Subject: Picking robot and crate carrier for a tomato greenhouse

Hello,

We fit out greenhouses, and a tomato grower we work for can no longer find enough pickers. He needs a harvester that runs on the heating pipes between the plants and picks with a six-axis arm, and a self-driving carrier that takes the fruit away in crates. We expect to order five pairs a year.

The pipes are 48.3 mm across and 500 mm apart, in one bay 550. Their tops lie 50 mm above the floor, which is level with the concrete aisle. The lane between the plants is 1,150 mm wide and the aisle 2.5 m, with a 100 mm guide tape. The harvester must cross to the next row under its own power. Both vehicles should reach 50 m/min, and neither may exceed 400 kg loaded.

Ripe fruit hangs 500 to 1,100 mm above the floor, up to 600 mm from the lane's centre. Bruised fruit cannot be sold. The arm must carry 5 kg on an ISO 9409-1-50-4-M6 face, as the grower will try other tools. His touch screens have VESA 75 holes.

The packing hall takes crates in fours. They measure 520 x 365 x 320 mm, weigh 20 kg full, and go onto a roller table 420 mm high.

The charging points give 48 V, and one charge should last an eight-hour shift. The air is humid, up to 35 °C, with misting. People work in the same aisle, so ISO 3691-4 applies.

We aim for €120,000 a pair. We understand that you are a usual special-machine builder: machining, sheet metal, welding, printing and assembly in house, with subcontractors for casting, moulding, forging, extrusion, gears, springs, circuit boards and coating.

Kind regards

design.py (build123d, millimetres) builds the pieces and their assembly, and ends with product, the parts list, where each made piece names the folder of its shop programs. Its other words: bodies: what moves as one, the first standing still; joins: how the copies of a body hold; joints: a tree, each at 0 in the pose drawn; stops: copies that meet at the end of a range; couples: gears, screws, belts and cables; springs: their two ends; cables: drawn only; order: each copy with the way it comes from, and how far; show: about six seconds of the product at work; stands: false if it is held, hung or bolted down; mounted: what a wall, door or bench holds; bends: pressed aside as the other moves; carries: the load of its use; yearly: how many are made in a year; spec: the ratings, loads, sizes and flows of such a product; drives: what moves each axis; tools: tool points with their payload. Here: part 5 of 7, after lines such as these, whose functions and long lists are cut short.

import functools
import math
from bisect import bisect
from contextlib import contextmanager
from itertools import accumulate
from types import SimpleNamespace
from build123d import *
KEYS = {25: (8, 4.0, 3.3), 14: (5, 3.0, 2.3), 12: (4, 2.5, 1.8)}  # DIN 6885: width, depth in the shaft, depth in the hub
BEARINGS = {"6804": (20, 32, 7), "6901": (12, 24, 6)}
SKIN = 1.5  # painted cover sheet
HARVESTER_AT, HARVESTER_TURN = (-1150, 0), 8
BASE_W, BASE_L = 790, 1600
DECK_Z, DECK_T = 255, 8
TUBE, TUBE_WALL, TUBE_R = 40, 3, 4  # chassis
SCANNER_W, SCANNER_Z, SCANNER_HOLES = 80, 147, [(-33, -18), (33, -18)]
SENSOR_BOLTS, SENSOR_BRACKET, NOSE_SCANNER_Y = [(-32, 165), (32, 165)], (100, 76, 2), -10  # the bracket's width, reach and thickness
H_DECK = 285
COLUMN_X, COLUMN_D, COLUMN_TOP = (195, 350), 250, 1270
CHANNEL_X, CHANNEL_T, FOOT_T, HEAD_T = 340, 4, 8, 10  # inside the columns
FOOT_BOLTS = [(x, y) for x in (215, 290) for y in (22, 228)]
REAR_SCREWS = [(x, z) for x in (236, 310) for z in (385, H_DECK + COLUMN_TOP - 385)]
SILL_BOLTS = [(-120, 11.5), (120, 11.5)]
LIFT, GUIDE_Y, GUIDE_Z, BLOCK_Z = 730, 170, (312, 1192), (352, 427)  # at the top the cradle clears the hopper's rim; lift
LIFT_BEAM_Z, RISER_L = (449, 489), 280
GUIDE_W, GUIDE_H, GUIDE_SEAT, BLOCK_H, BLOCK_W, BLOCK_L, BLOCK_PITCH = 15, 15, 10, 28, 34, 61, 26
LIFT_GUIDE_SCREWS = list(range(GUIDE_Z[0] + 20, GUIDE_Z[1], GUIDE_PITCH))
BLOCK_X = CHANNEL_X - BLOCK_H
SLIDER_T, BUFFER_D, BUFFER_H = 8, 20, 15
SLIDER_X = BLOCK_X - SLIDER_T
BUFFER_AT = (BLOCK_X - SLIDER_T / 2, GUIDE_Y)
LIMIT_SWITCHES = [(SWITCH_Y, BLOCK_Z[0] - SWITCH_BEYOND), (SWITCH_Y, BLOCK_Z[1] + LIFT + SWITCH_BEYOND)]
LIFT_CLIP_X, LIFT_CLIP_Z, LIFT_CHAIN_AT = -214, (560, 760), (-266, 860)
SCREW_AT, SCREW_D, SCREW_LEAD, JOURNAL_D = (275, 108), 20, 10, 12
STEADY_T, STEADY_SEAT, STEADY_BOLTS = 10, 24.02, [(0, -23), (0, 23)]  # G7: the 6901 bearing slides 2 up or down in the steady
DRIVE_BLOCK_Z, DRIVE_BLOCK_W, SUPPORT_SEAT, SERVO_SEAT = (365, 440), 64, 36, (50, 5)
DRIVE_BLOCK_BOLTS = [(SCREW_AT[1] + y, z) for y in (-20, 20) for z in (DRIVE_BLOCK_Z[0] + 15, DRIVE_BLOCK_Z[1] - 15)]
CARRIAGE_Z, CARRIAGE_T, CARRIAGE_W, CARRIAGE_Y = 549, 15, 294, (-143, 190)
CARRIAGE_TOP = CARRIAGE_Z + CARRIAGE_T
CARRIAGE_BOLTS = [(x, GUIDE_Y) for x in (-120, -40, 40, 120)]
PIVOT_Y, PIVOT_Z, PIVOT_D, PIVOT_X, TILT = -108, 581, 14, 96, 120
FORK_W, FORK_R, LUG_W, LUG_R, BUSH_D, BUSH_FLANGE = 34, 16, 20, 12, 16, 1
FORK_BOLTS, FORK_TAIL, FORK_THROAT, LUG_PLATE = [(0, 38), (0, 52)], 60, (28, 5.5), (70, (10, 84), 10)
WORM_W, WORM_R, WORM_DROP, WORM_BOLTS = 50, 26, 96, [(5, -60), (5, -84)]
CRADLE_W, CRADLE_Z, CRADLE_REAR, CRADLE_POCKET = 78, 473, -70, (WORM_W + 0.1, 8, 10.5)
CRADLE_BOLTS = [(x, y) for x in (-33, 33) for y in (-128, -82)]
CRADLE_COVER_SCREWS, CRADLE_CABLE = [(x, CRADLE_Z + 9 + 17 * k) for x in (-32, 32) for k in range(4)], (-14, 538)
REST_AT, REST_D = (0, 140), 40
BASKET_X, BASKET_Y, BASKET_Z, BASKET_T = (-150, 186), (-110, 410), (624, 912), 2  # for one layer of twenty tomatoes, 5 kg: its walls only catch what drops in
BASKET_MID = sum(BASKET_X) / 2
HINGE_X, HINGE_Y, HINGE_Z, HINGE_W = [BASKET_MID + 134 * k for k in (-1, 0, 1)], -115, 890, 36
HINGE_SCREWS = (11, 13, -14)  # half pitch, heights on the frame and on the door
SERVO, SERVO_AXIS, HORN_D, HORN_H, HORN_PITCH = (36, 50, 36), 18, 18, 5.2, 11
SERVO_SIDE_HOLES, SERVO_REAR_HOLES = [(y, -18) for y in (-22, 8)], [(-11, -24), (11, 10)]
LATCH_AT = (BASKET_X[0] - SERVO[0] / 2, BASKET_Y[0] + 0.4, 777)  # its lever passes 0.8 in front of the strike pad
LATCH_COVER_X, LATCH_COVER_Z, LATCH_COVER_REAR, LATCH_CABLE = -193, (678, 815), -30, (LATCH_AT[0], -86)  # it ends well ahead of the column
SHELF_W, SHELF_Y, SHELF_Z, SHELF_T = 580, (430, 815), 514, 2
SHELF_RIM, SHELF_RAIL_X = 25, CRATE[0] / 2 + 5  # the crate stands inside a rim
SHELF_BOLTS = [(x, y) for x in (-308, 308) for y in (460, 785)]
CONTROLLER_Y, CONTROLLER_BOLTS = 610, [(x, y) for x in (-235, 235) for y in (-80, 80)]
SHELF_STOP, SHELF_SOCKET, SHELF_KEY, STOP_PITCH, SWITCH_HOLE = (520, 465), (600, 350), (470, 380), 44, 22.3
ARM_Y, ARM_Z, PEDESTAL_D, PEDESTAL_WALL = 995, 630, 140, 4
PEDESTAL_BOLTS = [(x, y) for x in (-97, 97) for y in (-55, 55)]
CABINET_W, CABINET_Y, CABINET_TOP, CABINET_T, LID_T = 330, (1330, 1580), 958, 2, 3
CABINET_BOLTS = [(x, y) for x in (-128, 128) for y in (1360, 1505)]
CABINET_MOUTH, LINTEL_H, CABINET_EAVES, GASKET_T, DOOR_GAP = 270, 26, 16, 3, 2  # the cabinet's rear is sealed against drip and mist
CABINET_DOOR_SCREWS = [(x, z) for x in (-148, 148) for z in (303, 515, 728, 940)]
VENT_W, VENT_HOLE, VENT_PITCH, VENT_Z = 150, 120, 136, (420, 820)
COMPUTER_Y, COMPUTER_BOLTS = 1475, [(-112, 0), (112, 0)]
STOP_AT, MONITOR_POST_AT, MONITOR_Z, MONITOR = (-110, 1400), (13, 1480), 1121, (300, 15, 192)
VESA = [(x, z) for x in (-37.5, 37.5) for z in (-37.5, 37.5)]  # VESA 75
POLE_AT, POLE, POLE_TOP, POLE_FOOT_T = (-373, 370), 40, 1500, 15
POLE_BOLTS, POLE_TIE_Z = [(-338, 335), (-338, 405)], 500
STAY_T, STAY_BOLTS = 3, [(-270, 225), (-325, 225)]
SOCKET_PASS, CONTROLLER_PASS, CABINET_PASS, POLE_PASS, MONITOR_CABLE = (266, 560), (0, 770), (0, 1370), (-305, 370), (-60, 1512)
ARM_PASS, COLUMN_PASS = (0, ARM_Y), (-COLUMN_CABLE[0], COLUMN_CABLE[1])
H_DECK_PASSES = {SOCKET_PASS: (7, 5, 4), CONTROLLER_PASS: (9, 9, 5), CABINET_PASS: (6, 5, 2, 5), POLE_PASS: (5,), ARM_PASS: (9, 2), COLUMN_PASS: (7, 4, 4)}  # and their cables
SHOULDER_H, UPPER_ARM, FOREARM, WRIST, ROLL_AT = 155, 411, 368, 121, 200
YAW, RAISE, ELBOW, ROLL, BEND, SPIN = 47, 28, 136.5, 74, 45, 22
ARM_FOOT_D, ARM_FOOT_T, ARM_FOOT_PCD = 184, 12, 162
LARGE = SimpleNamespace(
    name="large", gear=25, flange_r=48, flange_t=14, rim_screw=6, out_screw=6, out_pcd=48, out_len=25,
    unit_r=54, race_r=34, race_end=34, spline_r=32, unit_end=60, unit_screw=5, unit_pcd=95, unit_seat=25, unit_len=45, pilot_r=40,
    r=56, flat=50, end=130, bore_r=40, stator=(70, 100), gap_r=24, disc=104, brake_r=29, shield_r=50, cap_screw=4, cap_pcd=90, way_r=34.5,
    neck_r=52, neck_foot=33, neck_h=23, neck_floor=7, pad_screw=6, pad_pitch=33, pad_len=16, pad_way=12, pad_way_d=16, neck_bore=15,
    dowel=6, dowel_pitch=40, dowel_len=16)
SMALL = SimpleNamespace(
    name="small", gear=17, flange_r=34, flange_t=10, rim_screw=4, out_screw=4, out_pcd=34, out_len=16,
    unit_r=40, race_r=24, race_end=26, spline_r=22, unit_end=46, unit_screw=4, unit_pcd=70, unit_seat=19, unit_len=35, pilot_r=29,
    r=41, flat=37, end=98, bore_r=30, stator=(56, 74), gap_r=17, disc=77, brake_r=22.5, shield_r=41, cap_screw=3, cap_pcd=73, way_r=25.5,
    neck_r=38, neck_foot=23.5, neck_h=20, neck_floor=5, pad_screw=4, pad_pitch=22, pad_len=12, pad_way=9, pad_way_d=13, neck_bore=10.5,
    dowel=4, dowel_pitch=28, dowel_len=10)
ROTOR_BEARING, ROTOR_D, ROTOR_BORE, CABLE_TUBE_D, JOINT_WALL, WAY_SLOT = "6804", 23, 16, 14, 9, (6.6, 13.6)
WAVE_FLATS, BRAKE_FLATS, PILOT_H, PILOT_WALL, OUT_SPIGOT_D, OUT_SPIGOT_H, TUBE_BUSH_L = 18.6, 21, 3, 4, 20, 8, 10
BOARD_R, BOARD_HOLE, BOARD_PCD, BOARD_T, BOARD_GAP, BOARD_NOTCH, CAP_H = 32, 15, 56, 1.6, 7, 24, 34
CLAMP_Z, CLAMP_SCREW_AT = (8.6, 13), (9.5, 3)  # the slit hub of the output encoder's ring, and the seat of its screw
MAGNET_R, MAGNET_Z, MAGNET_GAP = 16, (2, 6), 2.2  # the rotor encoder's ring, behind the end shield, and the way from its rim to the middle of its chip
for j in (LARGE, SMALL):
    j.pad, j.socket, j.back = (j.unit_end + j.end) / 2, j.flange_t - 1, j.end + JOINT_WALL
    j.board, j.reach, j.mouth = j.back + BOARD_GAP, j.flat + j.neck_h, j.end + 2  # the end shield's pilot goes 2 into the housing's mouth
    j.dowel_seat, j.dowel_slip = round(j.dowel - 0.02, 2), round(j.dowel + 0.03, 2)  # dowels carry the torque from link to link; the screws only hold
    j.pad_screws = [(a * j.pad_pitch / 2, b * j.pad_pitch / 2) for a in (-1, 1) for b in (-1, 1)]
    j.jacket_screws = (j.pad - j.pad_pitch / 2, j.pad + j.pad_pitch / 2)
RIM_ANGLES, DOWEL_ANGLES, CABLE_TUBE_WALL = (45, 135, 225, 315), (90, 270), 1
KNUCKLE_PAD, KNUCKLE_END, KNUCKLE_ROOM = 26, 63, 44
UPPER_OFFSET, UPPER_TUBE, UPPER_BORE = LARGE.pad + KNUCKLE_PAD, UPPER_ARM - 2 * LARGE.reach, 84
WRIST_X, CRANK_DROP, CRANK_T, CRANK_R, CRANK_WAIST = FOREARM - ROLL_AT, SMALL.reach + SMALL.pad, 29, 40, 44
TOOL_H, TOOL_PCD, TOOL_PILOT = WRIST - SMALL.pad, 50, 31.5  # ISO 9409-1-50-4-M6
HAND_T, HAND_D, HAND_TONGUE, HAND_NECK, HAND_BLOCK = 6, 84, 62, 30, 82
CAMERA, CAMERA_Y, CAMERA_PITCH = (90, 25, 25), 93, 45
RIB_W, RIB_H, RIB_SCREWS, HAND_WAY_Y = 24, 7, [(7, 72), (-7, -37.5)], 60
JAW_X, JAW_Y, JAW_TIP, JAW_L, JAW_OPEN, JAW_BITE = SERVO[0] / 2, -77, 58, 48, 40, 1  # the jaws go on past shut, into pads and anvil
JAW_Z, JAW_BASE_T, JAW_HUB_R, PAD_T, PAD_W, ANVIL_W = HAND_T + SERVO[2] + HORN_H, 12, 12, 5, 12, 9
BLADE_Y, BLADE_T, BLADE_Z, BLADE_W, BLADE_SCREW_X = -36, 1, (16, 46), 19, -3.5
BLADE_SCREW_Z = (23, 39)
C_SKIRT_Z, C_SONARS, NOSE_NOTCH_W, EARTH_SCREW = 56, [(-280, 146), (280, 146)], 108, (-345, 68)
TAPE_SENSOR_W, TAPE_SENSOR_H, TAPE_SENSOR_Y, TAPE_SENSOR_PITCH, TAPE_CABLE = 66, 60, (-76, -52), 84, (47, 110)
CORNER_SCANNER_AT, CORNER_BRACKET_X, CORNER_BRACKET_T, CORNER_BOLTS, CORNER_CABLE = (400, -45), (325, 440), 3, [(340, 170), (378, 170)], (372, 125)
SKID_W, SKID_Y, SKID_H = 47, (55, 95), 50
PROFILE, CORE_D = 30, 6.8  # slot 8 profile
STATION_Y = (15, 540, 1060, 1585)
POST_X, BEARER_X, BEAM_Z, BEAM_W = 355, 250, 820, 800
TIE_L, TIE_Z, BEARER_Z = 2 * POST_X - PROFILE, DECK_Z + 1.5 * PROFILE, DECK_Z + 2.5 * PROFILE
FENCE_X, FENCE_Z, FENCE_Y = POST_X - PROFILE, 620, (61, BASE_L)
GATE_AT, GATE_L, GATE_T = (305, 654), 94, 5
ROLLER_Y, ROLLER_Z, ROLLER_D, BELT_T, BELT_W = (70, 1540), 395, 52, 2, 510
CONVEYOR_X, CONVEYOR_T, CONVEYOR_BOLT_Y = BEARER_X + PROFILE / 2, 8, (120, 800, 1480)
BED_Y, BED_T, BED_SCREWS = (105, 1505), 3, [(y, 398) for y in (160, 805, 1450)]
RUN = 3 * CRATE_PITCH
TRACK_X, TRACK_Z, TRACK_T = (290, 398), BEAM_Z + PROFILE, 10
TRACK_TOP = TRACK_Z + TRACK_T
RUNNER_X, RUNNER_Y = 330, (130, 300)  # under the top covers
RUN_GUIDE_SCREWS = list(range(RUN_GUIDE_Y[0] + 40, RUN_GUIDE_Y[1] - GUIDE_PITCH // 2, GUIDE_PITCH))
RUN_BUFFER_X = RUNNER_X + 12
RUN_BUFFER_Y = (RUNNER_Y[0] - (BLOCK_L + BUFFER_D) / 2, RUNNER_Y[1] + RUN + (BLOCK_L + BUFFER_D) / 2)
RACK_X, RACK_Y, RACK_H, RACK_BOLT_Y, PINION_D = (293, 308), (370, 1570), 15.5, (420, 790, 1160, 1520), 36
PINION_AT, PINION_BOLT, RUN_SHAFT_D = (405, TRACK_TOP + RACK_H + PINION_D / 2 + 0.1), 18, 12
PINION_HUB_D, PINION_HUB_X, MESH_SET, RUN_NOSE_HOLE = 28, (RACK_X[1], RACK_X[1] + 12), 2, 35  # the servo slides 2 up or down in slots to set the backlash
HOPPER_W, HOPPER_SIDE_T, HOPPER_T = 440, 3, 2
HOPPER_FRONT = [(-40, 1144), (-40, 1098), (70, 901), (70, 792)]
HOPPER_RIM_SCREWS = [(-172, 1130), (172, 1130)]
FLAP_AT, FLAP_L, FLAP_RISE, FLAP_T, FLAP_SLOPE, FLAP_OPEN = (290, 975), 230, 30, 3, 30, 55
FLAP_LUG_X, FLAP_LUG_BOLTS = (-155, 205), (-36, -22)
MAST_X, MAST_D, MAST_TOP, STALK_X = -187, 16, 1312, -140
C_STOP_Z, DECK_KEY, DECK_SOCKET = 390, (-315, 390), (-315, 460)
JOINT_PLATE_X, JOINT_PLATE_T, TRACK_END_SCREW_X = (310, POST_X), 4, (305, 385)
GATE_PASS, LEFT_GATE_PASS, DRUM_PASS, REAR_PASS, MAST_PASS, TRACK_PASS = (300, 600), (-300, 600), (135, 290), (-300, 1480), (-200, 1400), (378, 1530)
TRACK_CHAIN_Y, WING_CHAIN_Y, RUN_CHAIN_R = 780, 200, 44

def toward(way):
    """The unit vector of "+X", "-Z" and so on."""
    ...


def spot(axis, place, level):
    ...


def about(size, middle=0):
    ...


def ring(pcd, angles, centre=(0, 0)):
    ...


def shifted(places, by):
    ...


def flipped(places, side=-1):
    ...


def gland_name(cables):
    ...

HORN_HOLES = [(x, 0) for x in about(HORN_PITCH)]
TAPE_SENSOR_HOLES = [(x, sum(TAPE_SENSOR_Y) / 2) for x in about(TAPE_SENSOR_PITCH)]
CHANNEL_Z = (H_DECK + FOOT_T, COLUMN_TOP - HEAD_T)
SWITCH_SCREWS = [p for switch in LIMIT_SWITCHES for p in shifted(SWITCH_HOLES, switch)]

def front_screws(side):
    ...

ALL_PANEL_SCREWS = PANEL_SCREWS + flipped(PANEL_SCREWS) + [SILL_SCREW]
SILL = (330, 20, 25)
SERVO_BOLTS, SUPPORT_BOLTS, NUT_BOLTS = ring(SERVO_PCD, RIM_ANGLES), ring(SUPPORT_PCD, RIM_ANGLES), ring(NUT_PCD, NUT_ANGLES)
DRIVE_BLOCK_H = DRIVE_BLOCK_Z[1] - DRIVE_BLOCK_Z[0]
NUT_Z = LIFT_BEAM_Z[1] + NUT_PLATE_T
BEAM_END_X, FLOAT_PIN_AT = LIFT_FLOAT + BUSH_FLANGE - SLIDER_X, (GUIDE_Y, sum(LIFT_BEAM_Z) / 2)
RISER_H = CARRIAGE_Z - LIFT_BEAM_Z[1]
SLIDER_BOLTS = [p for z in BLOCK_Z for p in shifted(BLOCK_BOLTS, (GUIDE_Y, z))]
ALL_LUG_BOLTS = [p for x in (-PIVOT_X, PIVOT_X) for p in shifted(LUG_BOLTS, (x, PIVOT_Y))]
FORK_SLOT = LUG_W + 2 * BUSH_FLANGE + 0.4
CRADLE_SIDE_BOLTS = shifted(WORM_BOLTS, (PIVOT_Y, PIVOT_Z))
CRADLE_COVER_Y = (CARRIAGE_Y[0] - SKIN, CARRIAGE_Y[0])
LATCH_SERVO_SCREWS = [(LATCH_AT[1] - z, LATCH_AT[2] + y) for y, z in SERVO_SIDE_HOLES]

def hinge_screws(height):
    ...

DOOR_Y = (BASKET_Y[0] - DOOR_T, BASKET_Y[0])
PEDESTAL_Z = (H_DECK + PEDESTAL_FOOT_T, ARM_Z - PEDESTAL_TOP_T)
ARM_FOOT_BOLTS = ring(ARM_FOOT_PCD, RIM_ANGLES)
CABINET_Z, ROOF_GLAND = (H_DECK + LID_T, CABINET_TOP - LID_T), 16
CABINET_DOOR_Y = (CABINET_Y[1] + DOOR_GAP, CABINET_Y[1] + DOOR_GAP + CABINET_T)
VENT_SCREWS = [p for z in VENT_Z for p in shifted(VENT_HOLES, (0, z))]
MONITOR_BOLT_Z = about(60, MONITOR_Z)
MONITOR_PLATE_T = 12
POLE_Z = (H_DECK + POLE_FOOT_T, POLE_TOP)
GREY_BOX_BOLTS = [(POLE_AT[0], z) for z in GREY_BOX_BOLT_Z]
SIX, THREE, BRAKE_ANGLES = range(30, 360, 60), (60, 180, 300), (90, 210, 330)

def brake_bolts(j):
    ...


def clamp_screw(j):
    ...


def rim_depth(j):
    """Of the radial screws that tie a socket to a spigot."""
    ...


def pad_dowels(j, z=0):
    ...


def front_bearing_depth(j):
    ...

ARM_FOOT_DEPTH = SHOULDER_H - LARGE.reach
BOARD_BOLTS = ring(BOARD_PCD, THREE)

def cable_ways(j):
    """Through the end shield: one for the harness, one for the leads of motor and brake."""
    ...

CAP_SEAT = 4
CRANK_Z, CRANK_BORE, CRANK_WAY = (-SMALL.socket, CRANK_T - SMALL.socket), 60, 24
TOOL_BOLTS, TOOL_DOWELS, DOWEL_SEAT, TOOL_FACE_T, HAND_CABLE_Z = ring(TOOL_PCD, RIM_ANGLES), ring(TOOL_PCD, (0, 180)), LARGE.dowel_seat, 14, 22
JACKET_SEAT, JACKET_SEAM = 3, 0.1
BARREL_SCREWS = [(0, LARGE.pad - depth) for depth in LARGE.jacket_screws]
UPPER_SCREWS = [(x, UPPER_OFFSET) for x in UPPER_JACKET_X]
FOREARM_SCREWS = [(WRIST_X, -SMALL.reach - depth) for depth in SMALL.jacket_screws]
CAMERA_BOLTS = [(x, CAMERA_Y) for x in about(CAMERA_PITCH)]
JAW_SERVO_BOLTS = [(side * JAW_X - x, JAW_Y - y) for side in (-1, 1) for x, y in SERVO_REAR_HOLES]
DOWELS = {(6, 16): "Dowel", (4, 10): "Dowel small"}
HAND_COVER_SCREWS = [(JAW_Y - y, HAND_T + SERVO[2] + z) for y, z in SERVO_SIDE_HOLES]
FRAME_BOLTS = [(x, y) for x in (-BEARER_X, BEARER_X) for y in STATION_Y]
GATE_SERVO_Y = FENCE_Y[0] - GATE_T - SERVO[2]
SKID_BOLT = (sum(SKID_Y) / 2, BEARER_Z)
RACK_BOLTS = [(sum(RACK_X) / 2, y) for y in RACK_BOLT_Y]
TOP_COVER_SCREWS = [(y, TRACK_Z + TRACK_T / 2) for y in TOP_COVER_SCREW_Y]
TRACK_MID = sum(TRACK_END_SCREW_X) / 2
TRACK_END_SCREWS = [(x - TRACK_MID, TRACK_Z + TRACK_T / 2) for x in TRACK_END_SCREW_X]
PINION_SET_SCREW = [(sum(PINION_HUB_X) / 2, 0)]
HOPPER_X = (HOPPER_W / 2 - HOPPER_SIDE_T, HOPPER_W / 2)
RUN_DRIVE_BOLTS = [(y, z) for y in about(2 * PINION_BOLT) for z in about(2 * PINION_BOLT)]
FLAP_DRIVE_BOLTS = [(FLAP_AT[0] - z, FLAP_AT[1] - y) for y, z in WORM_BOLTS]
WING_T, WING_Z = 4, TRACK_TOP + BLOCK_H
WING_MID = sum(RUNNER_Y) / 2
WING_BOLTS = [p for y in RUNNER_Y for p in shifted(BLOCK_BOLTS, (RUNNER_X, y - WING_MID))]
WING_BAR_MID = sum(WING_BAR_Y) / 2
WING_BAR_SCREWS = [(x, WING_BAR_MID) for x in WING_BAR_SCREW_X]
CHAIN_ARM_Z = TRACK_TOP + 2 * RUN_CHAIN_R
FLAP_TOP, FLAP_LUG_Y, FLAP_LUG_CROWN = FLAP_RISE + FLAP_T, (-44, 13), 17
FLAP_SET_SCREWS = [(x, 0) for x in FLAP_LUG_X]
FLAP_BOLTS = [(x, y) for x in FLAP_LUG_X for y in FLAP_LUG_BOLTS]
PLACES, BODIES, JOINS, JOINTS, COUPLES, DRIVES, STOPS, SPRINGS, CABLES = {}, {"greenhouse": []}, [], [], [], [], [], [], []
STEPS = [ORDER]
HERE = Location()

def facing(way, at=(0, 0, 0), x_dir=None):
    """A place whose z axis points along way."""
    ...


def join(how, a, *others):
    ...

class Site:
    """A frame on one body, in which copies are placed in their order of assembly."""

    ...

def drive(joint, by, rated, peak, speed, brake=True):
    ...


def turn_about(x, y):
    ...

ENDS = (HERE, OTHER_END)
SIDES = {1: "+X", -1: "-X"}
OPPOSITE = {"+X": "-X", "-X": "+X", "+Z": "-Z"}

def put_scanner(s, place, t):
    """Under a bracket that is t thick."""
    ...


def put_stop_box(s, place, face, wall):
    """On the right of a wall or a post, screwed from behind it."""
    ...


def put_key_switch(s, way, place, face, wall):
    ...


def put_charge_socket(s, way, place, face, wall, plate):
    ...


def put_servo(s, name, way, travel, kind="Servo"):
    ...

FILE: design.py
def build_column(s, side):
    """Channel, guide and blocks; the right one has the ball screw."""
    hand, inward = ("Right", "-X") if side > 0 else ("Left", "+X")
    flip = HERE if side > 0 else Rot(0, 180, 0)
    channel = s.put(f"{hand} column channel")
    join("weld", s.put("Column foot", "-Z", 30, Pos(0, 0, H_DECK + FOOT_T / 2) * flip), channel)
    head = s.put(f"{hand} column head", "+Z", 30, Pos(0, 0, COLUMN_TOP - HEAD_T / 2) * flip)
    join("weld", head, channel)
    g = s.at(Plane((side * CHANNEL_X, GUIDE_Y, 0), z_dir=toward(inward), x_dir=(0, -side, 0)).location)
    g.put("Lift guide", "+Z", 200)
    g.screws("Cap", 4, 14, "+Z", [(0, z) for z in LIFT_GUIDE_SCREWS], GUIDE_SEAT)
    for z in BLOCK_Z:
        g.at(body="lift").put("Guide block", [(0, GUIDE_Z[1] - z + 33, 0), (0, 0, 200)], place=Pos(0, z, 0))
    x, y = side * BUFFER_AT[0], BUFFER_AT[1]
    buffers = [s.put("Buffer", "+Z", 10, Pos(x, y, CHANNEL_Z[0])), s.put("Buffer", "-Z", 10, facing("-Z", (x, y, CHANNEL_Z[1])))]
    if side < 0:
        s.put_all("Limit switch", inward, 200, [facing(inward, (-CHANNEL_X, y, z), "+Y") for y, z in LIMIT_SWITCHES])
        s.screws("Cap", 4, 14, inward, SWITCH_SCREWS, 10 - CHANNEL_X)
        lift = s.at(body="lift")
        with s.group("left slider", inward, 200):
            lift.put("Slider plate", place=Pos(-SLIDER_X - SLIDER_T / 2, 0, 0))
            lift.put("Float pin", inward, 20, Pos(-SLIDER_X, *FLOAT_PIN_AT))
            lift.screws("Button", 8, 20, "-X", [FLOAT_PIN_AT], -BLOCK_X)
        lift.screws("Cap", 4, 12, inward, SLIDER_BOLTS, -SLIDER_X)
        join("glue", channel, *s.put_all("Cable clip", "+Y", 30, [facing("+Y", (LIFT_CLIP_X, SKIN + CHANNEL_T, z), "+X") for z in LIFT_CLIP_Z]))
        s.chain_end(facing("+Y", spot("Y", LIFT_CHAIN_AT, SKIN + CHANNEL_T), "-X"), [(0, 0, 40), (-200, 0, 0)])
        return buffers, None
    axis, turning = s.at(Pos(*SCREW_AT, 0)), "lift screw"
    low = axis.at(Pos(0, 0, DRIVE_BLOCK_Z[0]))
    high = low.at(Pos(0, 0, DRIVE_BLOCK_H))
    with s.group("lift drive", "-X", 200):
        low.put("Drive block")
        _, sleeve = high.unit([("Screw support", None), ("Screw support sleeve", turning)], "+Z", 40)
        high.screws("Cap", 4, 16, "+Z", SUPPORT_BOLTS, 10)
        screw, nut = axis.unit([("Ball screw", turning), ("Ball nut", "lift")], "+Z", 70)
        coupling = low.at(body=turning).put("Coupling", "-Z", 60)
        servo = low.unit([("Lift servo", None), ("Lift servo shaft", turning)], "-Z", 40)
        low.screws("Cap", 5, 16, "-Z", SERVO_BOLTS, -8)
        inner, _ = axis.unit([("Bearing 6901 inner ring", turning), ("Bearing 6901 outer ring", None)], "+Z", 20, Pos(0, 0, CHANNEL_Z[1] - 8))
        axis.put("Screw steady", "+Z", 20, Pos(0, 0, CHANNEL_Z[1]))
    s.screws("Button", 6, 16, "+X", DRIVE_BLOCK_BOLTS, CHANNEL_X + CHANNEL_T)
    axis.screws("Button", 5, 20, "+Z", STEADY_BOLTS, COLUMN_TOP)
    join("clamp", coupling, screw, servo[1])
    join("press", screw, sleeve, inner)  # the support's lock nut and a circlip hold these on their shoulders
    axis.hinge(turning, "+Z", (0, 0, DRIVE_BLOCK_Z[1]))
    COUPLES.append({"follows": turning, "drive": "lift", "ratio": -360 / SCREW_LEAD, "between": [screw, nut], "unit": True})
    drive("lift", servo, 700, 2100, 200)
    return buffers, nut


def build_lift(s):
    """Both columns with the beam between them, and their covers."""
    lift = s.at(body="lift")
    with s.group("right column", "+Z", 80):
        buffers, _ = build_column(s, 1)
    s.screws("Cap", 6, 16, "+Z", FOOT_BOLTS, CHANNEL_Z[0], [(0, 0, 40), (-200, 0, 0)])
    with s.group("lift beam", "-X", 200):
        beam = lift.put("Lift beam", place=Pos(0, GUIDE_Y, sum(LIFT_BEAM_Z) / 2))
        slider = lift.put("Slider plate", "+X", 20, Pos(SLIDER_X + SLIDER_T / 2, 0, 0))
        end = lift.put("Beam end", "-X", 20, Pos(BEAM_END_X, *FLOAT_PIN_AT))
        riser = lift.put("Lift riser", "+Z", 20, Pos(0, GUIDE_Y, CARRIAGE_Z - RISER_H / 2))
        join("weld", beam, slider, end, riser)
        join("weld", lift.put("Nut plate", "+Z", 60), beam, slider)
        join("press", lift.put("Bush", "-X", 10, facing("-X", (BEAM_END_X, *FLOAT_PIN_AT))), end)
        lift.rivet_nuts(6, "+Z", CARRIAGE_BOLTS, CARRIAGE_Z, riser)
        lift.chain_end(facing("-Y", (LIFT_CHAIN_AT[0], GUIDE_Y - TUBE / 2, sum(LIFT_BEAM_Z) / 2), "+X"))
    lift.screws("Cap", 4, 12, "-X", SLIDER_BOLTS, SLIDER_X)
    lift.screws("Cap", 5, 20, "+Z", shifted(NUT_BOLTS, SCREW_AT), NUT_Z + 10, [(0, 0, 80), (-200, 0, 0)])
    with s.group("left column", "-X", 200):
        build_column(s, -1)
    s.screws("Cap", 6, 16, "+Z", flipped(FOOT_BOLTS), CHANNEL_Z[0], [(0, 0, 40), (200, 0, 0)])
    join("press", "Harvester deck-1", s.put(gland_name(H_DECK_PASSES[COLUMN_PASS]), [(0, 0, 30), (200, 0, 0)], place=Pos(*COLUMN_PASS, H_DECK)))
    s.joint("slide", "lift", "lift", "+Z", (BLOCK_X + 20, GUIDE_Y, BLOCK_Z[1]), (0, LIFT))
    STOPS.extend({"joint": "lift", "at": at, "between": [slider, buffer]} for at, buffer in zip((0, LIFT), buffers))
    s.put("Sill", "+Z", 40)
    s.screws("Cap", 6, 35, "+Z", SILL_BOLTS, H_DECK + SILL[2])
    for side, hand in ((1, "Right"), (-1, "Left")):
        s.put(f"{hand} column cover", "-Y", 200)
        s.screws("Button", 4, 6, "-Y", flipped(front_screws(side), side), 0)
        s.put("Column rear cover", "+Y", 200, HERE if side > 0 else Pos(0, 0, H_DECK + COLUMN_TOP) * Rot(0, 180, 0))
        s.screws("Button", 4, 6, "+Y", flipped(REAR_SCREWS, side), COLUMN_D)
    s.put("Centre panel", "-Y", 20)
    s.screws("Button", 4, 6, "-Y", ALL_PANEL_SCREWS, 0)


def build_basket(s):
    """Carriage, tilt drive, basket, door and latch."""
    lift, tilt, door = (s.at(body=b) for b in ("lift", "tilt", "door"))
    pivot = lift.at(Pos(0, PIVOT_Y, PIVOT_Z))
    with s.group("carriage", "+Z", 800):
        lift.put("Carriage plate")
        lift.put("Cradle", "-Z", 20)
        lift.screws("Cap", 5, 25, "+Z", CRADLE_BOLTS, CARRIAGE_TOP)
        motor = pivot.unit([("Worm gearmotor", None), ("Worm wheel", "tilt")], "+Z", 120)
        for side, way in SIDES.items():
            lift.screws("Button", 5, 20, way, CRADLE_SIDE_BOLTS, side * CRADLE_W / 2)
        cover = lift.put("Cradle cover", "-Y", 20)
        lift.screws("Button", 3, 6, "-Y", CRADLE_COVER_SCREWS, CRADLE_COVER_Y[0])
        lift.grommets(10, "-Y", [CRADLE_CABLE], CRADLE_COVER_Y[0], cover)
        rest = lift.put("Basket rest", "+Z", 20, Pos(*REST_AT, CARRIAGE_TOP))
        for side in SIDES:
            f = pivot.at(Pos(side * PIVOT_X, 0, 0))
            fork = f.put("Pivot fork", "+Z", 40)
            f.screws("Cap", 6, 30, "+Z", FORK_BOLTS, 0)
            for cheek, way in SIDES.items():
                join("press", f.put("Bush", [(-7 * cheek, 0, 0), (0, 0, 40)], place=facing(OPPOSITE[way], (cheek * FORK_SLOT / 2, 0, 0))), fork)
            with f.group(f"basket lug {side + 2}", "+Z", 50):
                f.at(body="tilt").put("Basket lug")
                f.at(body="tilt").put("Lug key", "+X", 25)
        pivot.at(body="tilt").put("Tilt shaft", "+X", 270)
        pivot.at(body="tilt").screws("Set", 6, 5, "-Y", [(x, 0) for x in (-PIVOT_X, PIVOT_X)], -LUG_R + 0.02)
    lift.screws("Cap", 6, 25, "+Z", CARRIAGE_BOLTS, CARRIAGE_TOP)
    with s.group("basket", "-Y", 600):
        tub = tilt.put("Basket tub")
        for piece, way in (("Basket mouth", "-Y"), ("Basket back", "+Y"), ("Latch cover", "-X")):
            join("weld", tilt.put(piece, way, 20), tub)
        join("glue", tilt.put("Basket mat", "+Z", 300), tub)
        tilt.grommets(12, "-Z", [LATCH_CABLE], LATCH_COVER_Z[0], "Latch cover-1")
        latch = tilt.at(facing("-Y", LATCH_AT, "+X"))
        servo = put_servo(latch, "latch", "+Z", 60)
        tilt.screws("Button", 3, 8, "+X", LATCH_SERVO_SCREWS, BASKET_X[0] + BASKET_T)
        leaf = door.put("Basket door", "-Y", 20)
        join("glue", door.put("Strike pad", "-Y", 10), leaf)
        for x in HINGE_X:
            tilt.unit([("Hinge frame leaf", None), ("Hinge door leaf", "door")], "-Y", 20, Pos(x, HINGE_Y, HINGE_Z))
        tilt.screws("Button", 3, 5, "-Y", hinge_screws(HINGE_SCREWS[1]), BASKET_Y[0] - 1.5)
        door.screws("Button", 3, 5, "-Y", hinge_screws(HINGE_SCREWS[2]), DOOR_Y[0] - 1.5)
        lever = latch.at(body="latch").put("Latch lever", "+Z", 20, Pos(0, 0, HORN_H))
        latch.at(body="latch").screws("Button", 3, 8, "+Z", HORN_HOLES, HORN_H + 4)
    tilt.screws("Button", 5, 12, "+Z", ALL_LUG_BOLTS, BASKET_Z[0] + BASKET_T)
    pivot.hinge("tilt", "+X", span=(0, TILT))
    STOPS.append({"joint": "tilt", "at": 0, "between": [tub, rest]})
    latch.hinge("latch", "+Z", span=(0, 90))
    tilt.hinge("door", "-X", (BASKET_MID, HINGE_Y, HINGE_Z), (0, 120), after={"latch": 90}, holds_by=[lever, "Strike pad-1"])
    # The controller counts the picks and empties the basket at twenty, which ask 22 N m with the basket's own weight
    drive("tilt", motor, 30, 60, 30)  # its brake is the self-locking worm
    drive("latch", servo, 1.5, 4, 270, False)


def build_body(s):
    """Shelf, pedestal, cabinet and pole."""
    c = s.at(Pos(0, CONTROLLER_Y, H_DECK))
    c.put("Arm controller", "+Z", 40)
    c.screws("Cap", 6, 10, "+Z", CONTROLLER_BOLTS, 4)
    with s.group("shelf", "+Z", 260):
        shelf = s.put("Shelf")
        join("weld", shelf, *s.put_all("Shelf rail", "+Z", 20, [Pos(x, 0, 0) for x in about(2 * SHELF_RAIL_X + SHELF_T)]))
        join("weld", shelf, s.put("Shelf end", "-Y", 20, Pos(0, SHELF_Y[0] - SHELF_T / 2, 0)), s.put("Shelf end", "+Y", 20, Pos(0, SHELF_Y[1] + SHELF_T / 2, 0)))
        wall = SHELF_W / 2
        s.grommets(16, "-X", [SHELF_STOP], wall - SHELF_T, shelf)
        put_stop_box(s, SHELF_STOP, wall, SHELF_T)
        put_key_switch(s, "+X", SHELF_KEY, wall, SHELF_T)
        put_charge_socket(s, "+X", SHELF_SOCKET, wall, SHELF_T, shelf)
    s.screws("Button", 6, 10, "+Z", SHELF_BOLTS, H_DECK + SHELF_T)
    p = s.at(Pos(0, ARM_Y, 0))
    with s.group("pedestal", "+Z", 30):
        foot = p.put("Pedestal foot")
        join("weld", p.put("Pedestal tube", "+Z", 20), foot, p.put("Pedestal top", "+Z", 20))
    p.screws("Cap", 8, 20, "+Z", PEDESTAL_BOLTS, PEDESTAL_Z[0])
    with s.group("cabinet", "+Z", 30):
        shell = s.put("Cabinet shell")
        join("weld", shell, s.put("Cabinet floor", "-Z", 20), s.put("Cabinet top", "+Z", 20))
        lintels = s.put_all("Cabinet lintel", "+Y", 30, [Pos(0, 0, z) for z in (CABINET_Z[0] + LINTEL_H / 2, CABINET_Z[1] - LINTEL_H / 2)])
        for lintel, lid in zip(lintels, ("Cabinet floor-1", "Cabinet top-1")):
            join("weld", lintel, lid, shell)
        s.rivet_nuts(4, "+Y", CABINET_DOOR_SCREWS, CABINET_Y[1], shell)
        s.put("Roof gland", "+Z", 20, Pos(*MONITOR_CABLE, CABINET_TOP))
        s.put("Gland nut", "-Z", 20, Pos(*MONITOR_CABLE, CABINET_Z[1] - 5))
        s.put("Stop button", "+Z", 50, Pos(*STOP_AT, CABINET_TOP))
        s.put("Fixing ring", "-Z", 45, Pos(*STOP_AT, CABINET_Z[1] - 6))
        m = s.at(Pos(*MONITOR_POST_AT, 0))
        m.put("Monitor post", "+Z", 20)
        m.put("Sealing washer", "-Z", 10, facing("-Z", (0, 0, CABINET_Z[1])))
        m.screws("Button", 8, 20, "-Z", [(0, 0)], CABINET_Z[1] - 1.5, [(0, 0, -60), (0, 200, 0)])
        screen = m.at(Pos(0, PROFILE / 2, MONITOR_Z))
        with s.group("monitor", "+Y", 40):
            screen.put("Monitor plate")
            screen.put("Monitor", "+Y", 20, Pos(0, MONITOR_PLATE_T, 0))
            screen.screws("Button", 4, 16, "-Y", VESA, 0)
        m.screws("Cap", 8, 40, "-Y", [(0, z) for z in MONITOR_BOLT_Z], -PROFILE / 2, washers=True)
    s.screws("Button", 6, 12, "+Z", CABINET_BOLTS, CABINET_Z[0], [(0, 0, 50), (0, 260, 0)])
    c = s.at(Pos(0, COMPUTER_Y, CABINET_Z[0]))
    c.put("Vision computer", [(0, 0, LINTEL_H + 10), (0, 220, 0)])
    c.screws("Button", 4, 12, "+Z", COMPUTER_BOLTS, 3, [(0, 0, 50), (0, 150, 0)])
    join("glue", s.put("Door gasket", "+Y", 30), shell)
    s.put_all("Door spacer", "+Y", 20, [facing("+Y", spot("Y", p, CABINET_Y[1])) for p in CABINET_DOOR_SCREWS])
    with s.group("cabinet door", "+Y", 30):
        s.put("Cabinet door")
        s.put_all("Filter vent", "+Y", 20, [Pos(0, CABINET_DOOR_Y[1], z) for z in VENT_Z])
        s.screws("Button", 4, 8, "-Y", VENT_SCREWS, CABINET_DOOR_Y[0])
    s.screws("Button", 4, 12, "+Y", CABINET_DOOR_SCREWS, CABINET_DOOR_Y[1])
    with s.group("pole", "+Z", 30):
        s.put("Pole foot")
        s.put("Pole", "+Z", 20, Pos(*POLE_AT, 0))
        s.screws("Button", 8, 25, "-Z", [POLE_AT], H_DECK + 6)
    s.screws("Cap", 6, 25, "+Z", POLE_BOLTS, POLE_Z[0])
    s.unit([("Grey box", None), ("Grey box lock", None)], "-X", 300)
    s.screws("Button", 8, 50, "+Y", GREY_BOX_BOLTS, POLE_AT[1] + POLE / 2, washers=True)
    s.put("Pole stay", "+Z", 250)
    s.screws("Button", 6, 12, "+Z", STAY_BOLTS, COLUMN_TOP + STAY_T)
    tie = s.copy("Cable tie", Pos(*POLE_AT, POLE_TIE_Z))
    STEPS[-1].append({"put": [tie], "in_place": "tied"})
    join("tie", tie, "Pole-1")


def on_flat(j, z):
    """Where a neck sits on a housing's or a knuckle's flat."""
    return facing("+X", (j.flat, 0, z), "-Z")


def put_neck(s, j, z, seat):
    """Gives the function that pins and screws a spigot in its socket."""
    n = s.at(on_flat(j, z))
    pins = [Pos(0, y, j.neck_floor - 0.5 - j.dowel_len) for y, _ in pad_dowels(j)]
    join("press", seat, *n.put_all(DOWELS[j.dowel, j.dowel_len], "+Z", 20, pins))
    neck = n.put(f"Neck {j.name}", "+Z", 20)
    n.screws("Cap", j.pad_screw, j.pad_len, "+Z", j.pad_screws, j.neck_floor)
    return lambda length: n.rim_screws(j, length, j.neck_r, j.neck_h + rim_depth(j), neck)

def build_joint(case, out, j, name, housing=None, capped=True):
    """One joint on the bench: case is the frame of its housing, out that of its output. Gives the housing.
    No press force passes the balls: the front bearing's inner ring is backed from the reducer's side, and the end shield slides over the rear one."""
    size, rotor = j.name, case.at(body=f"{name} rotor")
    rings = [(f"Bearing {ROTOR_BEARING} inner ring", rotor.body), (f"Bearing {ROTOR_BEARING} outer ring", None)]
    length, width = j.end - j.unit_end + 40, BEARINGS[ROTOR_BEARING][2]
    shell = case.put(housing or f"Joint housing {size}")
    front = case.unit(rings, "-Z", length, Pos(0, 0, -front_bearing_depth(j) - width))
    stator = case.put(f"Stator {size}", "-Z", length)
    with case.group(f"{name} rotor", "-Z", length + 20):
        shaft = rotor.put(f"Rotor shaft {size}")
        magnets = rotor.put(f"Rotor magnets {size}", "+Z", 60)
        join("press", shaft, rotor.put("Tube bush", "-Z", 15, Pos(0, 0, TUBE_BUSH_L - j.back - MAGNET_Z[1] + 0.5)))
    case.unit([(f"Brake body {size}", None), (f"Brake disc {size}", rotor.body)], "-Z", length)
    rear = case.unit(rings, "-Z", 40, Pos(0, 0, -j.end - width))
    case.put("Preload spring", "-Z", 40, Pos(0, 0, -j.end - width))
    shield = case.put(f"End shield {size}", "-Z", 40)
    join("press", shield, *case.put_all("Cable bush small", "-Z", 40, [way * facing("-Z", (0, 0, -j.back), "+X") for way in cable_ways(j)]))
    rear_bolts = ring(j.cap_pcd, RIM_ANGLES)
    case.screws("Cap", j.cap_screw, 4 * j.cap_screw, "-Z", rear_bolts[1::2] if capped else rear_bolts, -j.back)
    case.screws("Button", 3, 16, "-Z", brake_bolts(j), -j.back)
    encoder = rotor.put(f"Rotor encoder ring {size}", "-Z", 40)
    parts = [case.copy(f"{piece} {size}") for piece in ("Output bearing outer ring", "Lip seal", "Circular spline")]
    race, flexspline = out.copy(f"Output bearing inner ring {size}"), out.copy(f"Flexspline {size}")
    wave = rotor.copy(f"Wave generator {size}")
    case.step([*parts, race, flexspline, wave], "+Z", 30)
    case.screws("Cap", j.unit_screw, j.unit_len, "+Z", ring(j.unit_pcd, SIX), -j.unit_seat)
    flange = out.put(f"Output flange {size}", "+Z", 20)
    out.screws("Cap", j.out_screw, j.out_len, "+Z", ring(j.out_pcd, SIX), 0)
    tube = out.put(f"Cable tube {size}", "+Z", j.board + 20)
    case.put_all("Board spacer", "-Z", 40, [Pos(x, y, -j.back) for x, y in BOARD_BOLTS])
    on_board = case.at(Pos(0, 0, -j.board) * Rot(180, 0, 0))
    with on_board.group(f"{name} board", "+Z", 40):
        join("solder", on_board.put("Driver board"), on_board.put("Output encoder head", "+Z", 10))
    case.screws("Cap", 3, 14, "-Z", BOARD_BOLTS, -j.board - BOARD_T)
    with out.group(f"{name} encoder ring", "-Z", 30):
        join("clamp", out.put(f"Output encoder ring {size}"), tube)
        out.screws("Cap", 2, 8, "+Y", [clamp_screw(j)], CLAMP_SCREW_AT[1])
    if capped:
        cap = case.put("Base cap" if housing else f"Joint cap {size}", "-Z", 40)
        if housing:
            case.grommets(16, "-Z", [(j.way_r, 0)], -j.back - CAP_H, cap)
        case.screws("Cap", j.cap_screw, 4 * j.cap_screw + CAP_SEAT, "-Z", rear_bolts[::2], -j.back - CAP_SEAT)
    join("press", shell, front[1])
    join("press", shaft, front[0], rear[0], encoder)
    join("glue", shaft, magnets, wave)
    join("glue", shell, stator)
    join("glue", flange, tube)
    case.hinge(rotor.body, "+Z", (0, 0, -j.unit_end - 4))
    COUPLES.append({"follows": rotor.body, "drive": name, "ratio": -100, "between": [wave, flexspline], "unit": True})
    rated, peak = (140, 204) if j is LARGE else (39, 70)
    drive(name, (stator, magnets), rated, peak, {"J1": 150, "J2": 150, "J3": 180}.get(name, 225))
    return shell


def put_jacket(s, pieces, screws, link_r, aside=0, places=(HERE, HERE)):
    """Two halves, each brought in from aside along z and then closed on the link."""
    for piece, place, way, side in zip(pieces, places, ("+Y", "-Y"), (1, -1)):
        s.put(piece, [(0, side * 65, 0), (0, 0, aside)] if aside else way, 90, place)
        s.screws("Button", 4, 8, way, screws, side * (link_r + JACKET_SEAT), [(0, side * 30, 0), (0, 0, aside or -200)])


def build_hand(s):
    """On the tool flange."""
    with s.group("hand", "+Z", 30):
        s.put("Hand plate")
        s.unit([("Depth camera", None), ("Depth camera window", None)], "+Z", 20, Pos(0, CAMERA_Y, HAND_T))
        s.screws("Button", 3, 10, "-Z", CAMERA_BOLTS, 0)
        mounts = {side: s.at(Pos(side * JAW_X, JAW_Y, HAND_T + SERVO[2]) * Rot(0, 0, 180)) for side in SIDES}
        names = {1: "blade jaw", -1: "anvil jaw"}
        for side, mount in mounts.items():
            drive(names[side], put_servo(mount, names[side], "+Z", 50), 1.5, 4, 270, False)
        s.screws("Button", 3, 10, "-Z", JAW_SERVO_BOLTS, 0)
        s.put("Hand cover", "+Z", 60)
        with s.group("hand rib", "+Z", 20):
            rib = s.put("Hand rib")
            join("press", rib, *s.put_all("Insert M3", "-Z", 20, [facing("-Z", (x, y, HAND_T)) for x, y in RIB_SCREWS]))  # their knurls are melted in
        s.screws("Button", 3, 10, "-Z", RIB_SCREWS, 0)
        for side, way in SIDES.items():
            s.screws("Button", 3, 10, way, HAND_COVER_SCREWS, side * HAND_BLOCK / 2)
            f = s.at(Pos(side * JAW_X, JAW_Y, JAW_Z), names[side])
            with f.group(names[side], "+Z", 80):
                finger = f.put("Blade finger" if side > 0 else "Anvil finger")
                join("glue", finger, f.put("Finger pad", OPPOSITE[way], 20, Pos(-side * (JAW_HUB_R + PAD_T / 2), 0, 0)))
                if side > 0:
                    f.put("Blade", "+Y", 20, facing("+Y", (0, BLADE_Y, 0), "+X"))
                    f.screws("Button", 3, 6, "+Y", [(BLADE_SCREW_X, z) for z in BLADE_SCREW_Z], BLADE_Y + BLADE_T)
                else:
                    join("glue", finger, f.put("Anvil strip", "+X", 20))
            f.screws("Button", 3, 16, "+Z", HORN_HOLES, JAW_BASE_T)
            s.hinge(names[side], (0, 0, side), (side * JAW_X, JAW_Y, JAW_Z - HORN_H), (-JAW_BITE, JAW_OPEN))
    s.screws("Button", 6, 16, "+Z", TOOL_BOLTS, HAND_T)


def build_arm(s):
    """From the base out. Gives the frames of housings and outputs, and the hand's."""
    big, small = LARGE, SMALL
    along = lambda x: facing("+X", (x, 0, 0), "-Z")
    case1 = s.at(Pos(0, ARM_Y, ARM_Z + ARM_FOOT_DEPTH))
    link1 = case1.at(Rot(0, 0, YAW), "J1")
    shoulder = link1.at(facing("-Y", (0, 0, big.reach), "+X"))
    barrel = shoulder.at(Rot(0, 0, -90))
    link2 = shoulder.at(Rot(0, 0, RAISE), "J2")
    link3 = link2.at(Pos(UPPER_ARM, 0, 0) * Rot(0, 0, ELBOW), "J3")
    link4 = link3.at(Pos(ROLL_AT, 0, 0) * Rot(ROLL, 0, 0), "J4")
    link5 = link4.at(Pos(WRIST_X, 0, 0) * Rot(0, 0, BEND), "J5")
    case2, case3, case4 = barrel.at(Pos(0, 0, big.pad)), link3.at(Pos(0, 0, big.pad)), link3.at(along(ROLL_AT))
    case5, case6 = link4.at(Pos(WRIST_X, 0, -small.reach) * Rot(0, 0, 180)), link5.at(along(small.pad))
    out2, out3 = link2.at(Pos(0, 0, big.pad)), link2.at(Pos(UPPER_ARM, 0, big.pad) * Rot(0, 0, 180))
    out4, out5, out6 = link4.at(along(0)), link5.at(Pos(0, 0, -small.reach)), case6.at(Rot(0, 0, 90 + SPIN), "J6")

    with case1.group("base joint", "+Z", 120):
        build_joint(case1, link1.at(Rot(0, 0, 90)), big, "J1", "Base housing")
    case1.screws("Cap", 8, 25, "+Z", ARM_FOOT_BOLTS, ARM_FOOT_T - ARM_FOOT_DEPTH)
    with link1.group("shoulder", "+Z", 30):
        fasten = put_neck(case2, big, -big.pad, build_joint(case2, out2, big, "J2"))
    fasten(12)
    put_jacket(barrel, ("Shoulder jacket left", "Shoulder jacket right"), BARREL_SCREWS, big.r)
    knuckles = []
    with link2.group("upper arm", "+Z", 30):
        link2.put("Upper arm tube", place=facing("+X", (big.reach, 0, UPPER_OFFSET), "-Z"))
        for out, end in ((out2, "shoulder"), (out3, "elbow")):
            with out.group(f"{end} knuckle", "-X", 30):
                knuckles.append(out.put("Knuckle"))
                fasten = put_neck(out, big, KNUCKLE_PAD, knuckles[-1])
            fasten(10)
    out2.rim_screws(big, 16, big.r, -rim_depth(big), knuckles[0], aside=200)
    with link3.group("elbow", "-Z", 20):
        fasten = put_neck(case3, big, -big.pad, build_joint(case3, out3, big, "J3"))
        with case4.group("roll joint", "+Z", 30):
            build_joint(case4, out4, small, "J4", "Roll housing", False)
        fasten(10)
        with out4.group("forearm", "+Z", 20):
            crank = out4.put("Forearm crank")
            out4.put("Forearm tube", "+Z", 20, Pos(CRANK_DROP, 0, CRANK_Z[1] - small.socket))
            out4.rim_screws(small, 10, CRANK_R, CRANK_Z[1] - small.socket + rim_depth(small), crank, (CRANK_DROP, 0))
            with link4.group("wrist bend", "+X", 30):
                fasten = put_neck(case5, small, -small.pad, build_joint(case5, out5, small, "J5"))
            fasten(8)
            with link5.group("wrist spin", "+Z", 30):
                fasten = put_neck(case6, small, -small.pad, build_joint(case6, out6, small, "J6"))
            fasten(10)
            flange = out6.put("Tool flange", "+Z", 20)
            out6.rim_screws(small, 12, CRANK_R, -rim_depth(small), flange)
            join("press", flange, out6.put("Cable bush large", "+Y", 12, facing("+Y", (0, small.flange_r, HAND_CABLE_Z))))
            join("press", flange, *out6.put_all("Dowel", "+Z", 20, [Pos(x, y, TOOL_H - 10) for x, y in TOOL_DOWELS]))
        out4.rim_screws(small, 12, CRANK_R, -rim_depth(small), crank)
        put_jacket(link3, ("Elbow jacket left", "Elbow jacket right"), BARREL_SCREWS, big.r)
        put_jacket(link4, ("Forearm jacket left", "Forearm jacket right"), FOREARM_SCREWS, small.r)
    out3.rim_screws(big, 16, big.r, -rim_depth(big), knuckles[1])
    put_jacket(link2, ("Upper arm jacket",) * 2, UPPER_SCREWS, big.flange_r, 200, (HERE, turn_about(UPPER_ARM / 2, 0)))
    hand = out6.at(Pos(0, 0, TOOL_H))
    build_hand(hand)

    all_round = lambda angle: (-360 - angle, 360 - angle)
    case1.hinge("J1", "+Z", (0, 0, -24), all_round(YAW))
    case2.hinge("J2", "+Z", (0, 0, -24), all_round(RAISE - 90))
    out3.hinge("J3", "+Z", (0, 0, -24), (-150 - ELBOW, 150 - ELBOW))
    case4.hinge("J4", "+Z", (0, 0, -18), all_round(ROLL))
    case5.hinge("J5", "+Z", (0, 0, -18), all_round(BEND))
    case6.hinge("J6", "+Z", (0, 0, -18), all_round(SPIN))
    return (case1, case2, case3, case4, case5, case6), (link1, out2, out3, out4, out5, out6), hand


def put_deck_controls(s, deck):
    put_key_switch(s, "+Z", DECK_KEY, DECK_Z, DECK_T)
    put_charge_socket(s, "+Z", DECK_SOCKET, DECK_Z, DECK_T, deck)


def bolt_to_skirt(s, places, t):
    s.screws("Button", 6, 12, "-Y", places, -t)
    s.put_all("Lock nut M6", "+Y", 15, [facing("+Y", spot("Y", p, SKIN)) for p in places])


def put_tape_sensor(s, end):
    t = SENSOR_BRACKET[2]
    with s.group(f"{end} sensors", "-Y", 60):
        s.put("Sensor bracket")
        s.unit([("Tape sensor", None), ("Tape sensor window", None)], "-Z", 20)
        s.screws("Button", 4, 8, "+Z", TAPE_SENSOR_HOLES, SCANNER_Z + t)
        if end == "front":
            put_scanner(s, Pos(0, NOSE_SCANNER_Y, 0), t)
    bolt_to_skirt(s, SENSOR_BOLTS, t)


def put_nose_sensors(s, skirt):
    put_tape_sensor(s, "front")
    bolt_to_skirt(s, [EARTH_SCREW], 0)


def put_tail_sensors(s, skirt):
    s.grommets(12, "+Y", [TAPE_CABLE, CORNER_CABLE, *flipped([CORNER_CABLE])], SKIN, skirt)
    put_tape_sensor(s, "rear")
    for side, hand in ((1, "Left"), (-1, "Right")):
        with s.group(f"{hand.lower()} scanner", "-Y", 20):
            s.put(f"{hand} scanner bracket")
            put_scanner(s, Pos(side * CORNER_SCANNER_AT[0], CORNER_SCANNER_AT[1], 0), CORNER_BRACKET_T)
        bolt_to_skirt(s, flipped(CORNER_BOLTS, side), CORNER_BRACKET_T)


def build_conveyor(s):
    """Sleepers, ties, bearers and the belt on them. Gives the belt."""
    s.put_all("Sleeper", "+Z", 40, [Pos(0, y, DECK_Z + PROFILE / 2) for y in STATION_Y])
    s.put_all("Tie", "+Z", 40, [Pos(0, y, TIE_Z) for y in STATION_Y])
    s.put_all("Bearer", "+Z", 40, [Pos(x, 0, BEARER_Z) for x in about(2 * BEARER_X)])
    s.screws("Cap", 8, 100, "+Z", FRAME_BOLTS, BEARER_Z + PROFILE / 2, washers=True)
    inside = BEARER_X - PROFILE / 2
    for side, way in SIDES.items():
        s.put("Slot nut", "-Y", 100, facing(OPPOSITE[way], spot("X", SKID_BOLT, side * inside), "+Z"))
        s.put("Belt skid", OPPOSITE[way], 20, Pos(side * (inside - SKID_W / 2), 0, 0))
        s.screws("Button", 8, 55, OPPOSITE[way], [SKID_BOLT], side * (inside - SKID_W))
    for k, x in enumerate(about(2 * BEARER_X)):
        join("press", f"Bearer-{k + 1}", s.put("End cap", "-Y", 20, Pos(x, 0, BEARER_Z)))
    outside = CONVEYOR_X + CONVEYOR_T
    for side, way in SIDES.items():
        s.put("Conveyor side", "+Z", 120, Pos(side * (CONVEYOR_X + CONVEYOR_T / 2), 0, 0))
        s.screws("Button", 8, 40, OPPOSITE[way], [(y, BEARER_Z) for y in CONVEYOR_BOLT_Y], side * (CONVEYOR_X - PROFILE), washers=True)
    with s.group("conveyor bed", "+Z", 60):
        bed = s.put("Conveyor bed")
        for side, way in SIDES.items():
            s.rivet_nuts(5, way, BED_SCREWS, side * CONVEYOR_X, bed)
    rollers = []
    for y, piece, name in zip(ROLLER_Y, ("Drum motor", "Idler"), ("conveyor", "conveyor idler")):
        rollers.append(s.unit([(f"{piece} shaft", None), (f"{piece} shell", name)], "+Z", 80, Pos(0, y, ROLLER_Z)))
        s.hinge(name, "+X", (BELT_W / 2, y, ROLLER_Z))
    belt = s.copy("Conveyor belt")
    STEPS[-1].append({"put": [belt], "in_place": "threaded"})
    for side, way in SIDES.items():
        s.screws("Button", 5, 16, way, BED_SCREWS, side * outside)
        s.screws("Button", 8, 20, way, [(y, ROLLER_Z) for y in ROLLER_Y], side * outside)
    COUPLES.append({"follows": "conveyor idler", "drive": "conveyor", "between": [rollers[1][1], rollers[0][1]], "belt": belt})
    drive("conveyor", rollers[0], 8, 16, 300, False)
    return belt


def build_carrier_frame(s):
    for side, way in SIDES.items():
        outside, fence_bolts = side * (POST_X + PROFILE / 2), [(y, FENCE_Z) for y in STATION_Y[1:]]
        plate_bolts = [(side * x, TIE_Z) for x in JOINT_PLATE_X]
        s.put("Slot nut", way, 60, facing("-Y", spot("Y", plate_bolts[0], 0), "+Z"))
        for k, y in enumerate(STATION_Y):
            if side > 0 and k == 1:
                with s.group("stop post", way, 40):
                    s.put("Stop post", place=Pos(POST_X, y, 0))
                    put_stop_box(s, (y, C_STOP_Z), outside, PROFILE)
            else:
                s.put("Post" if k else "Front post", way, 40, Pos(side * POST_X, y, 0))
        s.screws("Button", 8, 45, way, [(y, TIE_Z) for y in STATION_Y], outside, washers=True)
        s.put("Slot nut", "+Z", BEAM_Z - TIE_Z + 20, facing("-Y", spot("Y", plate_bolts[1], 0), "+X"))
        s.put("Joint plate", "-Y", 20, Pos(side * sum(JOINT_PLATE_X) / 2, 0, TIE_Z))
        s.screws("Button", 8, 12, "-Y", plate_bolts, -JOINT_PLATE_T)
        name, x = f"{'right' if side > 0 else 'left'} gate", side * GATE_AT[0]
        g = s.at(Plane((x, GATE_SERVO_Y, GATE_AT[1]), z_dir=(0, -1, 0), x_dir=(0, 0, side)).location)
        with s.group(f"{name} fence", OPPOSITE[way], 100):
            s.put("Fence", place=Pos(side * FENCE_X, 0, FENCE_Z))
            for y, z in fence_bolts:
                s.put("Slot nut", "+Y", BASE_L + 15 - y, facing(way, (side * (FENCE_X + PROFILE / 2), y, z), "+Z"))
            s.put("Gate plate", "-Y", 20, Pos(0, FENCE_Y[0] - GATE_T / 2, 0) * Rot(0, 0, 90 - 90 * side))
            s.screws("Button", 8, 20, "-Y", [(side * FENCE_X, FENCE_Z)], FENCE_Y[0] - GATE_T)
            servo = put_servo(g, name, "+Z", 20, "Gate servo")
            g.screws("Button", 3, 10, "-Z", SERVO_REAR_HOLES, -SERVO[2] - GATE_T)
            g.at(body=name).put("Gate finger", "+Z", 20, Pos(0, 0, HORN_H))
            g.at(body=name).screws("Button", 3, 10, "+Z", HORN_HOLES, HORN_H + 6)
        g.hinge(name, (0, 0, -side), span=(0, 90))
        drive(name, servo, 1.5, 4, 270, False)
        s.screws("Button", 8, 40, way, fence_bolts, outside, washers=True)
    z = BEAM_Z + PROFILE / 2
    s.put("Front beam", "+Z", 40, Pos(0, STATION_Y[0], z))
    with s.group("rear beam", "+Z", 40):
        r = s.at(Pos(0, STATION_Y[-1], 0))
        r.put("Rear beam", place=Pos(0, 0, z))
        r.put("Washer M8", "+Z", 5, Pos(MAST_X, 0, TRACK_Z))
        r.put("Mast", "+Z", 20, Pos(MAST_X, 0, 0))
        r.put("Antenna", "+Z", 20, Pos(MAST_X, 0, MAST_TOP))
        r.put("Camera stalk", "-Y", 80)
        r.screws("Button", 8, 45, "-Z", [(MAST_X, 0), (STALK_X, 0)], BEAM_Z, washers=True)
        put_stop_box(r.at(Pos(0, 0, z) * Rot(0, 90, 0) * Rot(0, 0, 90)), (0, 0), PROFILE / 2, PROFILE)
    s.put_all("Side beam", "+Z", 40, [Pos(x, 0, z) for x in about(2 * POST_X)])


def build_distributor(s):
    """Tracks, the hopper with its flap and drives, and the top covers."""
    hopper, blocks, buffers = s.at(body="distributor"), [], []
    for side in SIDES:
        with s.group(f"{'right' if side > 0 else 'left'} track", "+Z", 30):
            track = s.put("Track plate", place=Pos(0, 0, TRACK_Z + TRACK_T / 2) * Rot(0, 90 - 90 * side, 0))
            if side > 0:
                rack = s.put("Rack", "+Z", 20)
                s.screws("Cap", 5, 16, "-Z", RACK_BOLTS, TRACK_Z)
            else:
                s.grommets(22, "+Z", flipped([TRACK_PASS]), TRACK_TOP, track)
                s.chain_end(Pos(-TRACK_PASS[0], TRACK_CHAIN_Y, TRACK_TOP))
        s.screws("Button", 8, 55, "+Z", [(side * POST_X, y) for y in STATION_Y], TRACK_TOP)
        g = s.at(Pos(side * RUNNER_X, 0, TRACK_TOP))
        g.put("Run guide", "+Z", 30)
        g.screws("Cap", 4, 20, "+Z", [(0, y) for y in RUN_GUIDE_SCREWS], GUIDE_SEAT)
        blocks = [g.at(body="distributor").put("Guide block", "-Y", y, Pos(0, y, 0)) for y in RUNNER_Y[::-1]][::-1]
        buffers = s.put_all("Buffer", "+Z", 30, [Pos(side * RUN_BUFFER_X, y, TRACK_TOP) for y in RUN_BUFFER_Y])
    flap = s.at(Pos(0, *FLAP_AT) * Rot(FLAP_SLOPE, 0, 0), "flap")
    shaft = flap.at(Rot(180, 0, 0))
    with s.group("distributor", "+Z", 400):
        front = hopper.put("Hopper front")
        sides = [hopper.put("Hopper side", way, 20, Pos(side * sum(HOPPER_X) / 2, 0, 0)) for side, way in SIDES.items()]
        join("weld", front, *sides)
        join("weld", hopper.put("Hopper back", "+Z", 400), *sides)
        for (side, way), plate in zip(SIDES.items(), sides):
            join("weld", hopper.put("Hopper wing", way, 20, Pos(0, WING_MID, 0) * Rot(0, 0, 90 - 90 * side)), plate)
        join("weld", "Hopper wing-2", hopper.put("Chain arm", "+Z", 20))
        hopper.chain_end(Pos(-TRACK_PASS[0], WING_CHAIN_Y, CHAIN_ARM_Z))
        for side, hand in ((1, "Right"), (-1, "Left")):
            hopper.put(f"{hand} wing bar", "-Z", 20, HERE if side > 0 else turn_about(0, WING_BAR_MID))
            hopper.screws("Button", 5, 12, "+Z", flipped(WING_BAR_SCREWS, side), WING_Z + WING_T)
        hopper.put("Hopper rim bar", "+Z", 40)
        hopper.screws("Button", 4, 8, "-Y", HOPPER_RIM_SCREWS, HOPPER_FRONT[0][0] - HOPPER_T / 2)
        join("press", hopper.put("Flap bush", "-X", 10, facing("-X", (HOPPER_X[0], *FLAP_AT))), sides[0])
        with hopper.group("flap", "-Z", 260):
            join("glue", flap.put("Flap"), flap.put("Flap mat", "+Z", 20))
            for x in FLAP_LUG_X:
                shaft.put("Flap lug", "+Z", 30, Pos(x, 0, 0))
                shaft.put("Lug key", "+X", 25, Pos(x, 0, 0))
            flap.screws("Button", 5, 12, "+Z", FLAP_BOLTS, FLAP_TOP)
        w = hopper.at(Pos(WORM_W / 2 - HOPPER_X[0], *FLAP_AT))
        worm = w.step([w.copy("Worm gearmotor", Rot(0, 180, 0) * Rot(90, 0, 0)), w.at(body="flap").copy("Worm wheel", Rot(FLAP_SLOPE + 180, 0, 0))], "+Y", 200)
        hopper.screws("Button", 5, 12, "-X", FLAP_DRIVE_BOLTS, -HOPPER_X[1])
        shaft.put("Flap shaft", "+X", 460)
        shaft.screws("Set", 6, 8, "+Z", FLAP_SET_SCREWS, PIVOT_D / 2 + KEYS[PIVOT_D][2] + 7.7)
        shaft.screws("Set", 6, 6, "-Y", FLAP_SET_SCREWS, -PIVOT_D / 2 - 5.98)
        p = hopper.at(Pos(0, *PINION_AT))
        servo = p.unit([("Run servo", None), ("Run servo shaft", "pinion")], "-X", 110)
        p.screws("Cap", 4, 12, "+X", RUN_DRIVE_BOLTS, HOPPER_X[1], washers=True)
        p.grommets(RUN_NOSE_HOLE, "-X", [(0, 0)], -HOPPER_X[1], sides[1])
        pinion = p.at(body="pinion").put("Pinion", "+X", 35)
        p.at(body="pinion").screws("Set", 5, 8, "+Y", PINION_SET_SCREW, RUN_SHAFT_D / 2 + 7.98)
    for side in SIDES:
        hopper.screws("Cap", 4, 8, "+Z", flipped(shifted(WING_BOLTS, (0, WING_MID)), side), WING_Z + WING_T)
    for end in ENDS:
        s.at(end).put("Top cover", "+Z", 140)
        s.at(end).screws("Button", 4, 8, "+X", TOP_COVER_SCREWS, TRACK_X[1] + SKIN)
    for x in about(2 * TRACK_MID):
        s.put("Track end", "-Y", 20, Pos(x, 0, 0))
        s.screws("Cap", 4, 10, "-Y", shifted(TRACK_END_SCREWS, (x, 0)), 0)
    s.joint("slide", "distributor", "distributor", "+Y", (RUNNER_X, RUNNER_Y[0], TRACK_TOP + 9), (0, RUN))
    STOPS.extend({"joint": "distributor", "at": at, "between": pair} for at, *pair in zip((0, RUN), blocks, buffers))
    p.hinge("pinion", "-X", (TRACK_X[0] - 10, 0, 0))
    hopper.hinge("flap", "+X", (HOPPER_X[0] + 1.5, *FLAP_AT), (0, FLAP_OPEN))
    COUPLES.append({"follows": "pinion", "drive": "distributor", "ratio": round(360 / (math.pi * PINION_D), 4), "between": [pinion, rack], "unit": True})
    drive("distributor", servo, 160, 480, 400)
    drive("flap", worm, 30, 60, 30)  # its brake is the self-locking worm


# The greenhouse: heating pipes on their supports, and the tape on the aisle. The vehicles stand side by side; to hand over fruit they meet nose to nose.
# Rows and aisle share one floor, on which the castors run between the pipes and the floor wheels outside them. As one rail axle climbs the ramps or leaves them,
# the castor swing gives way and the floor wheels keep their load; they are lifted only once both axles, the driven one too, are on the pipes. The pipes' feed is left out
row = Site(Pos(*HARVESTER_AT, 0) * Rot(0, 0, HARVESTER_TURN), "greenhouse")
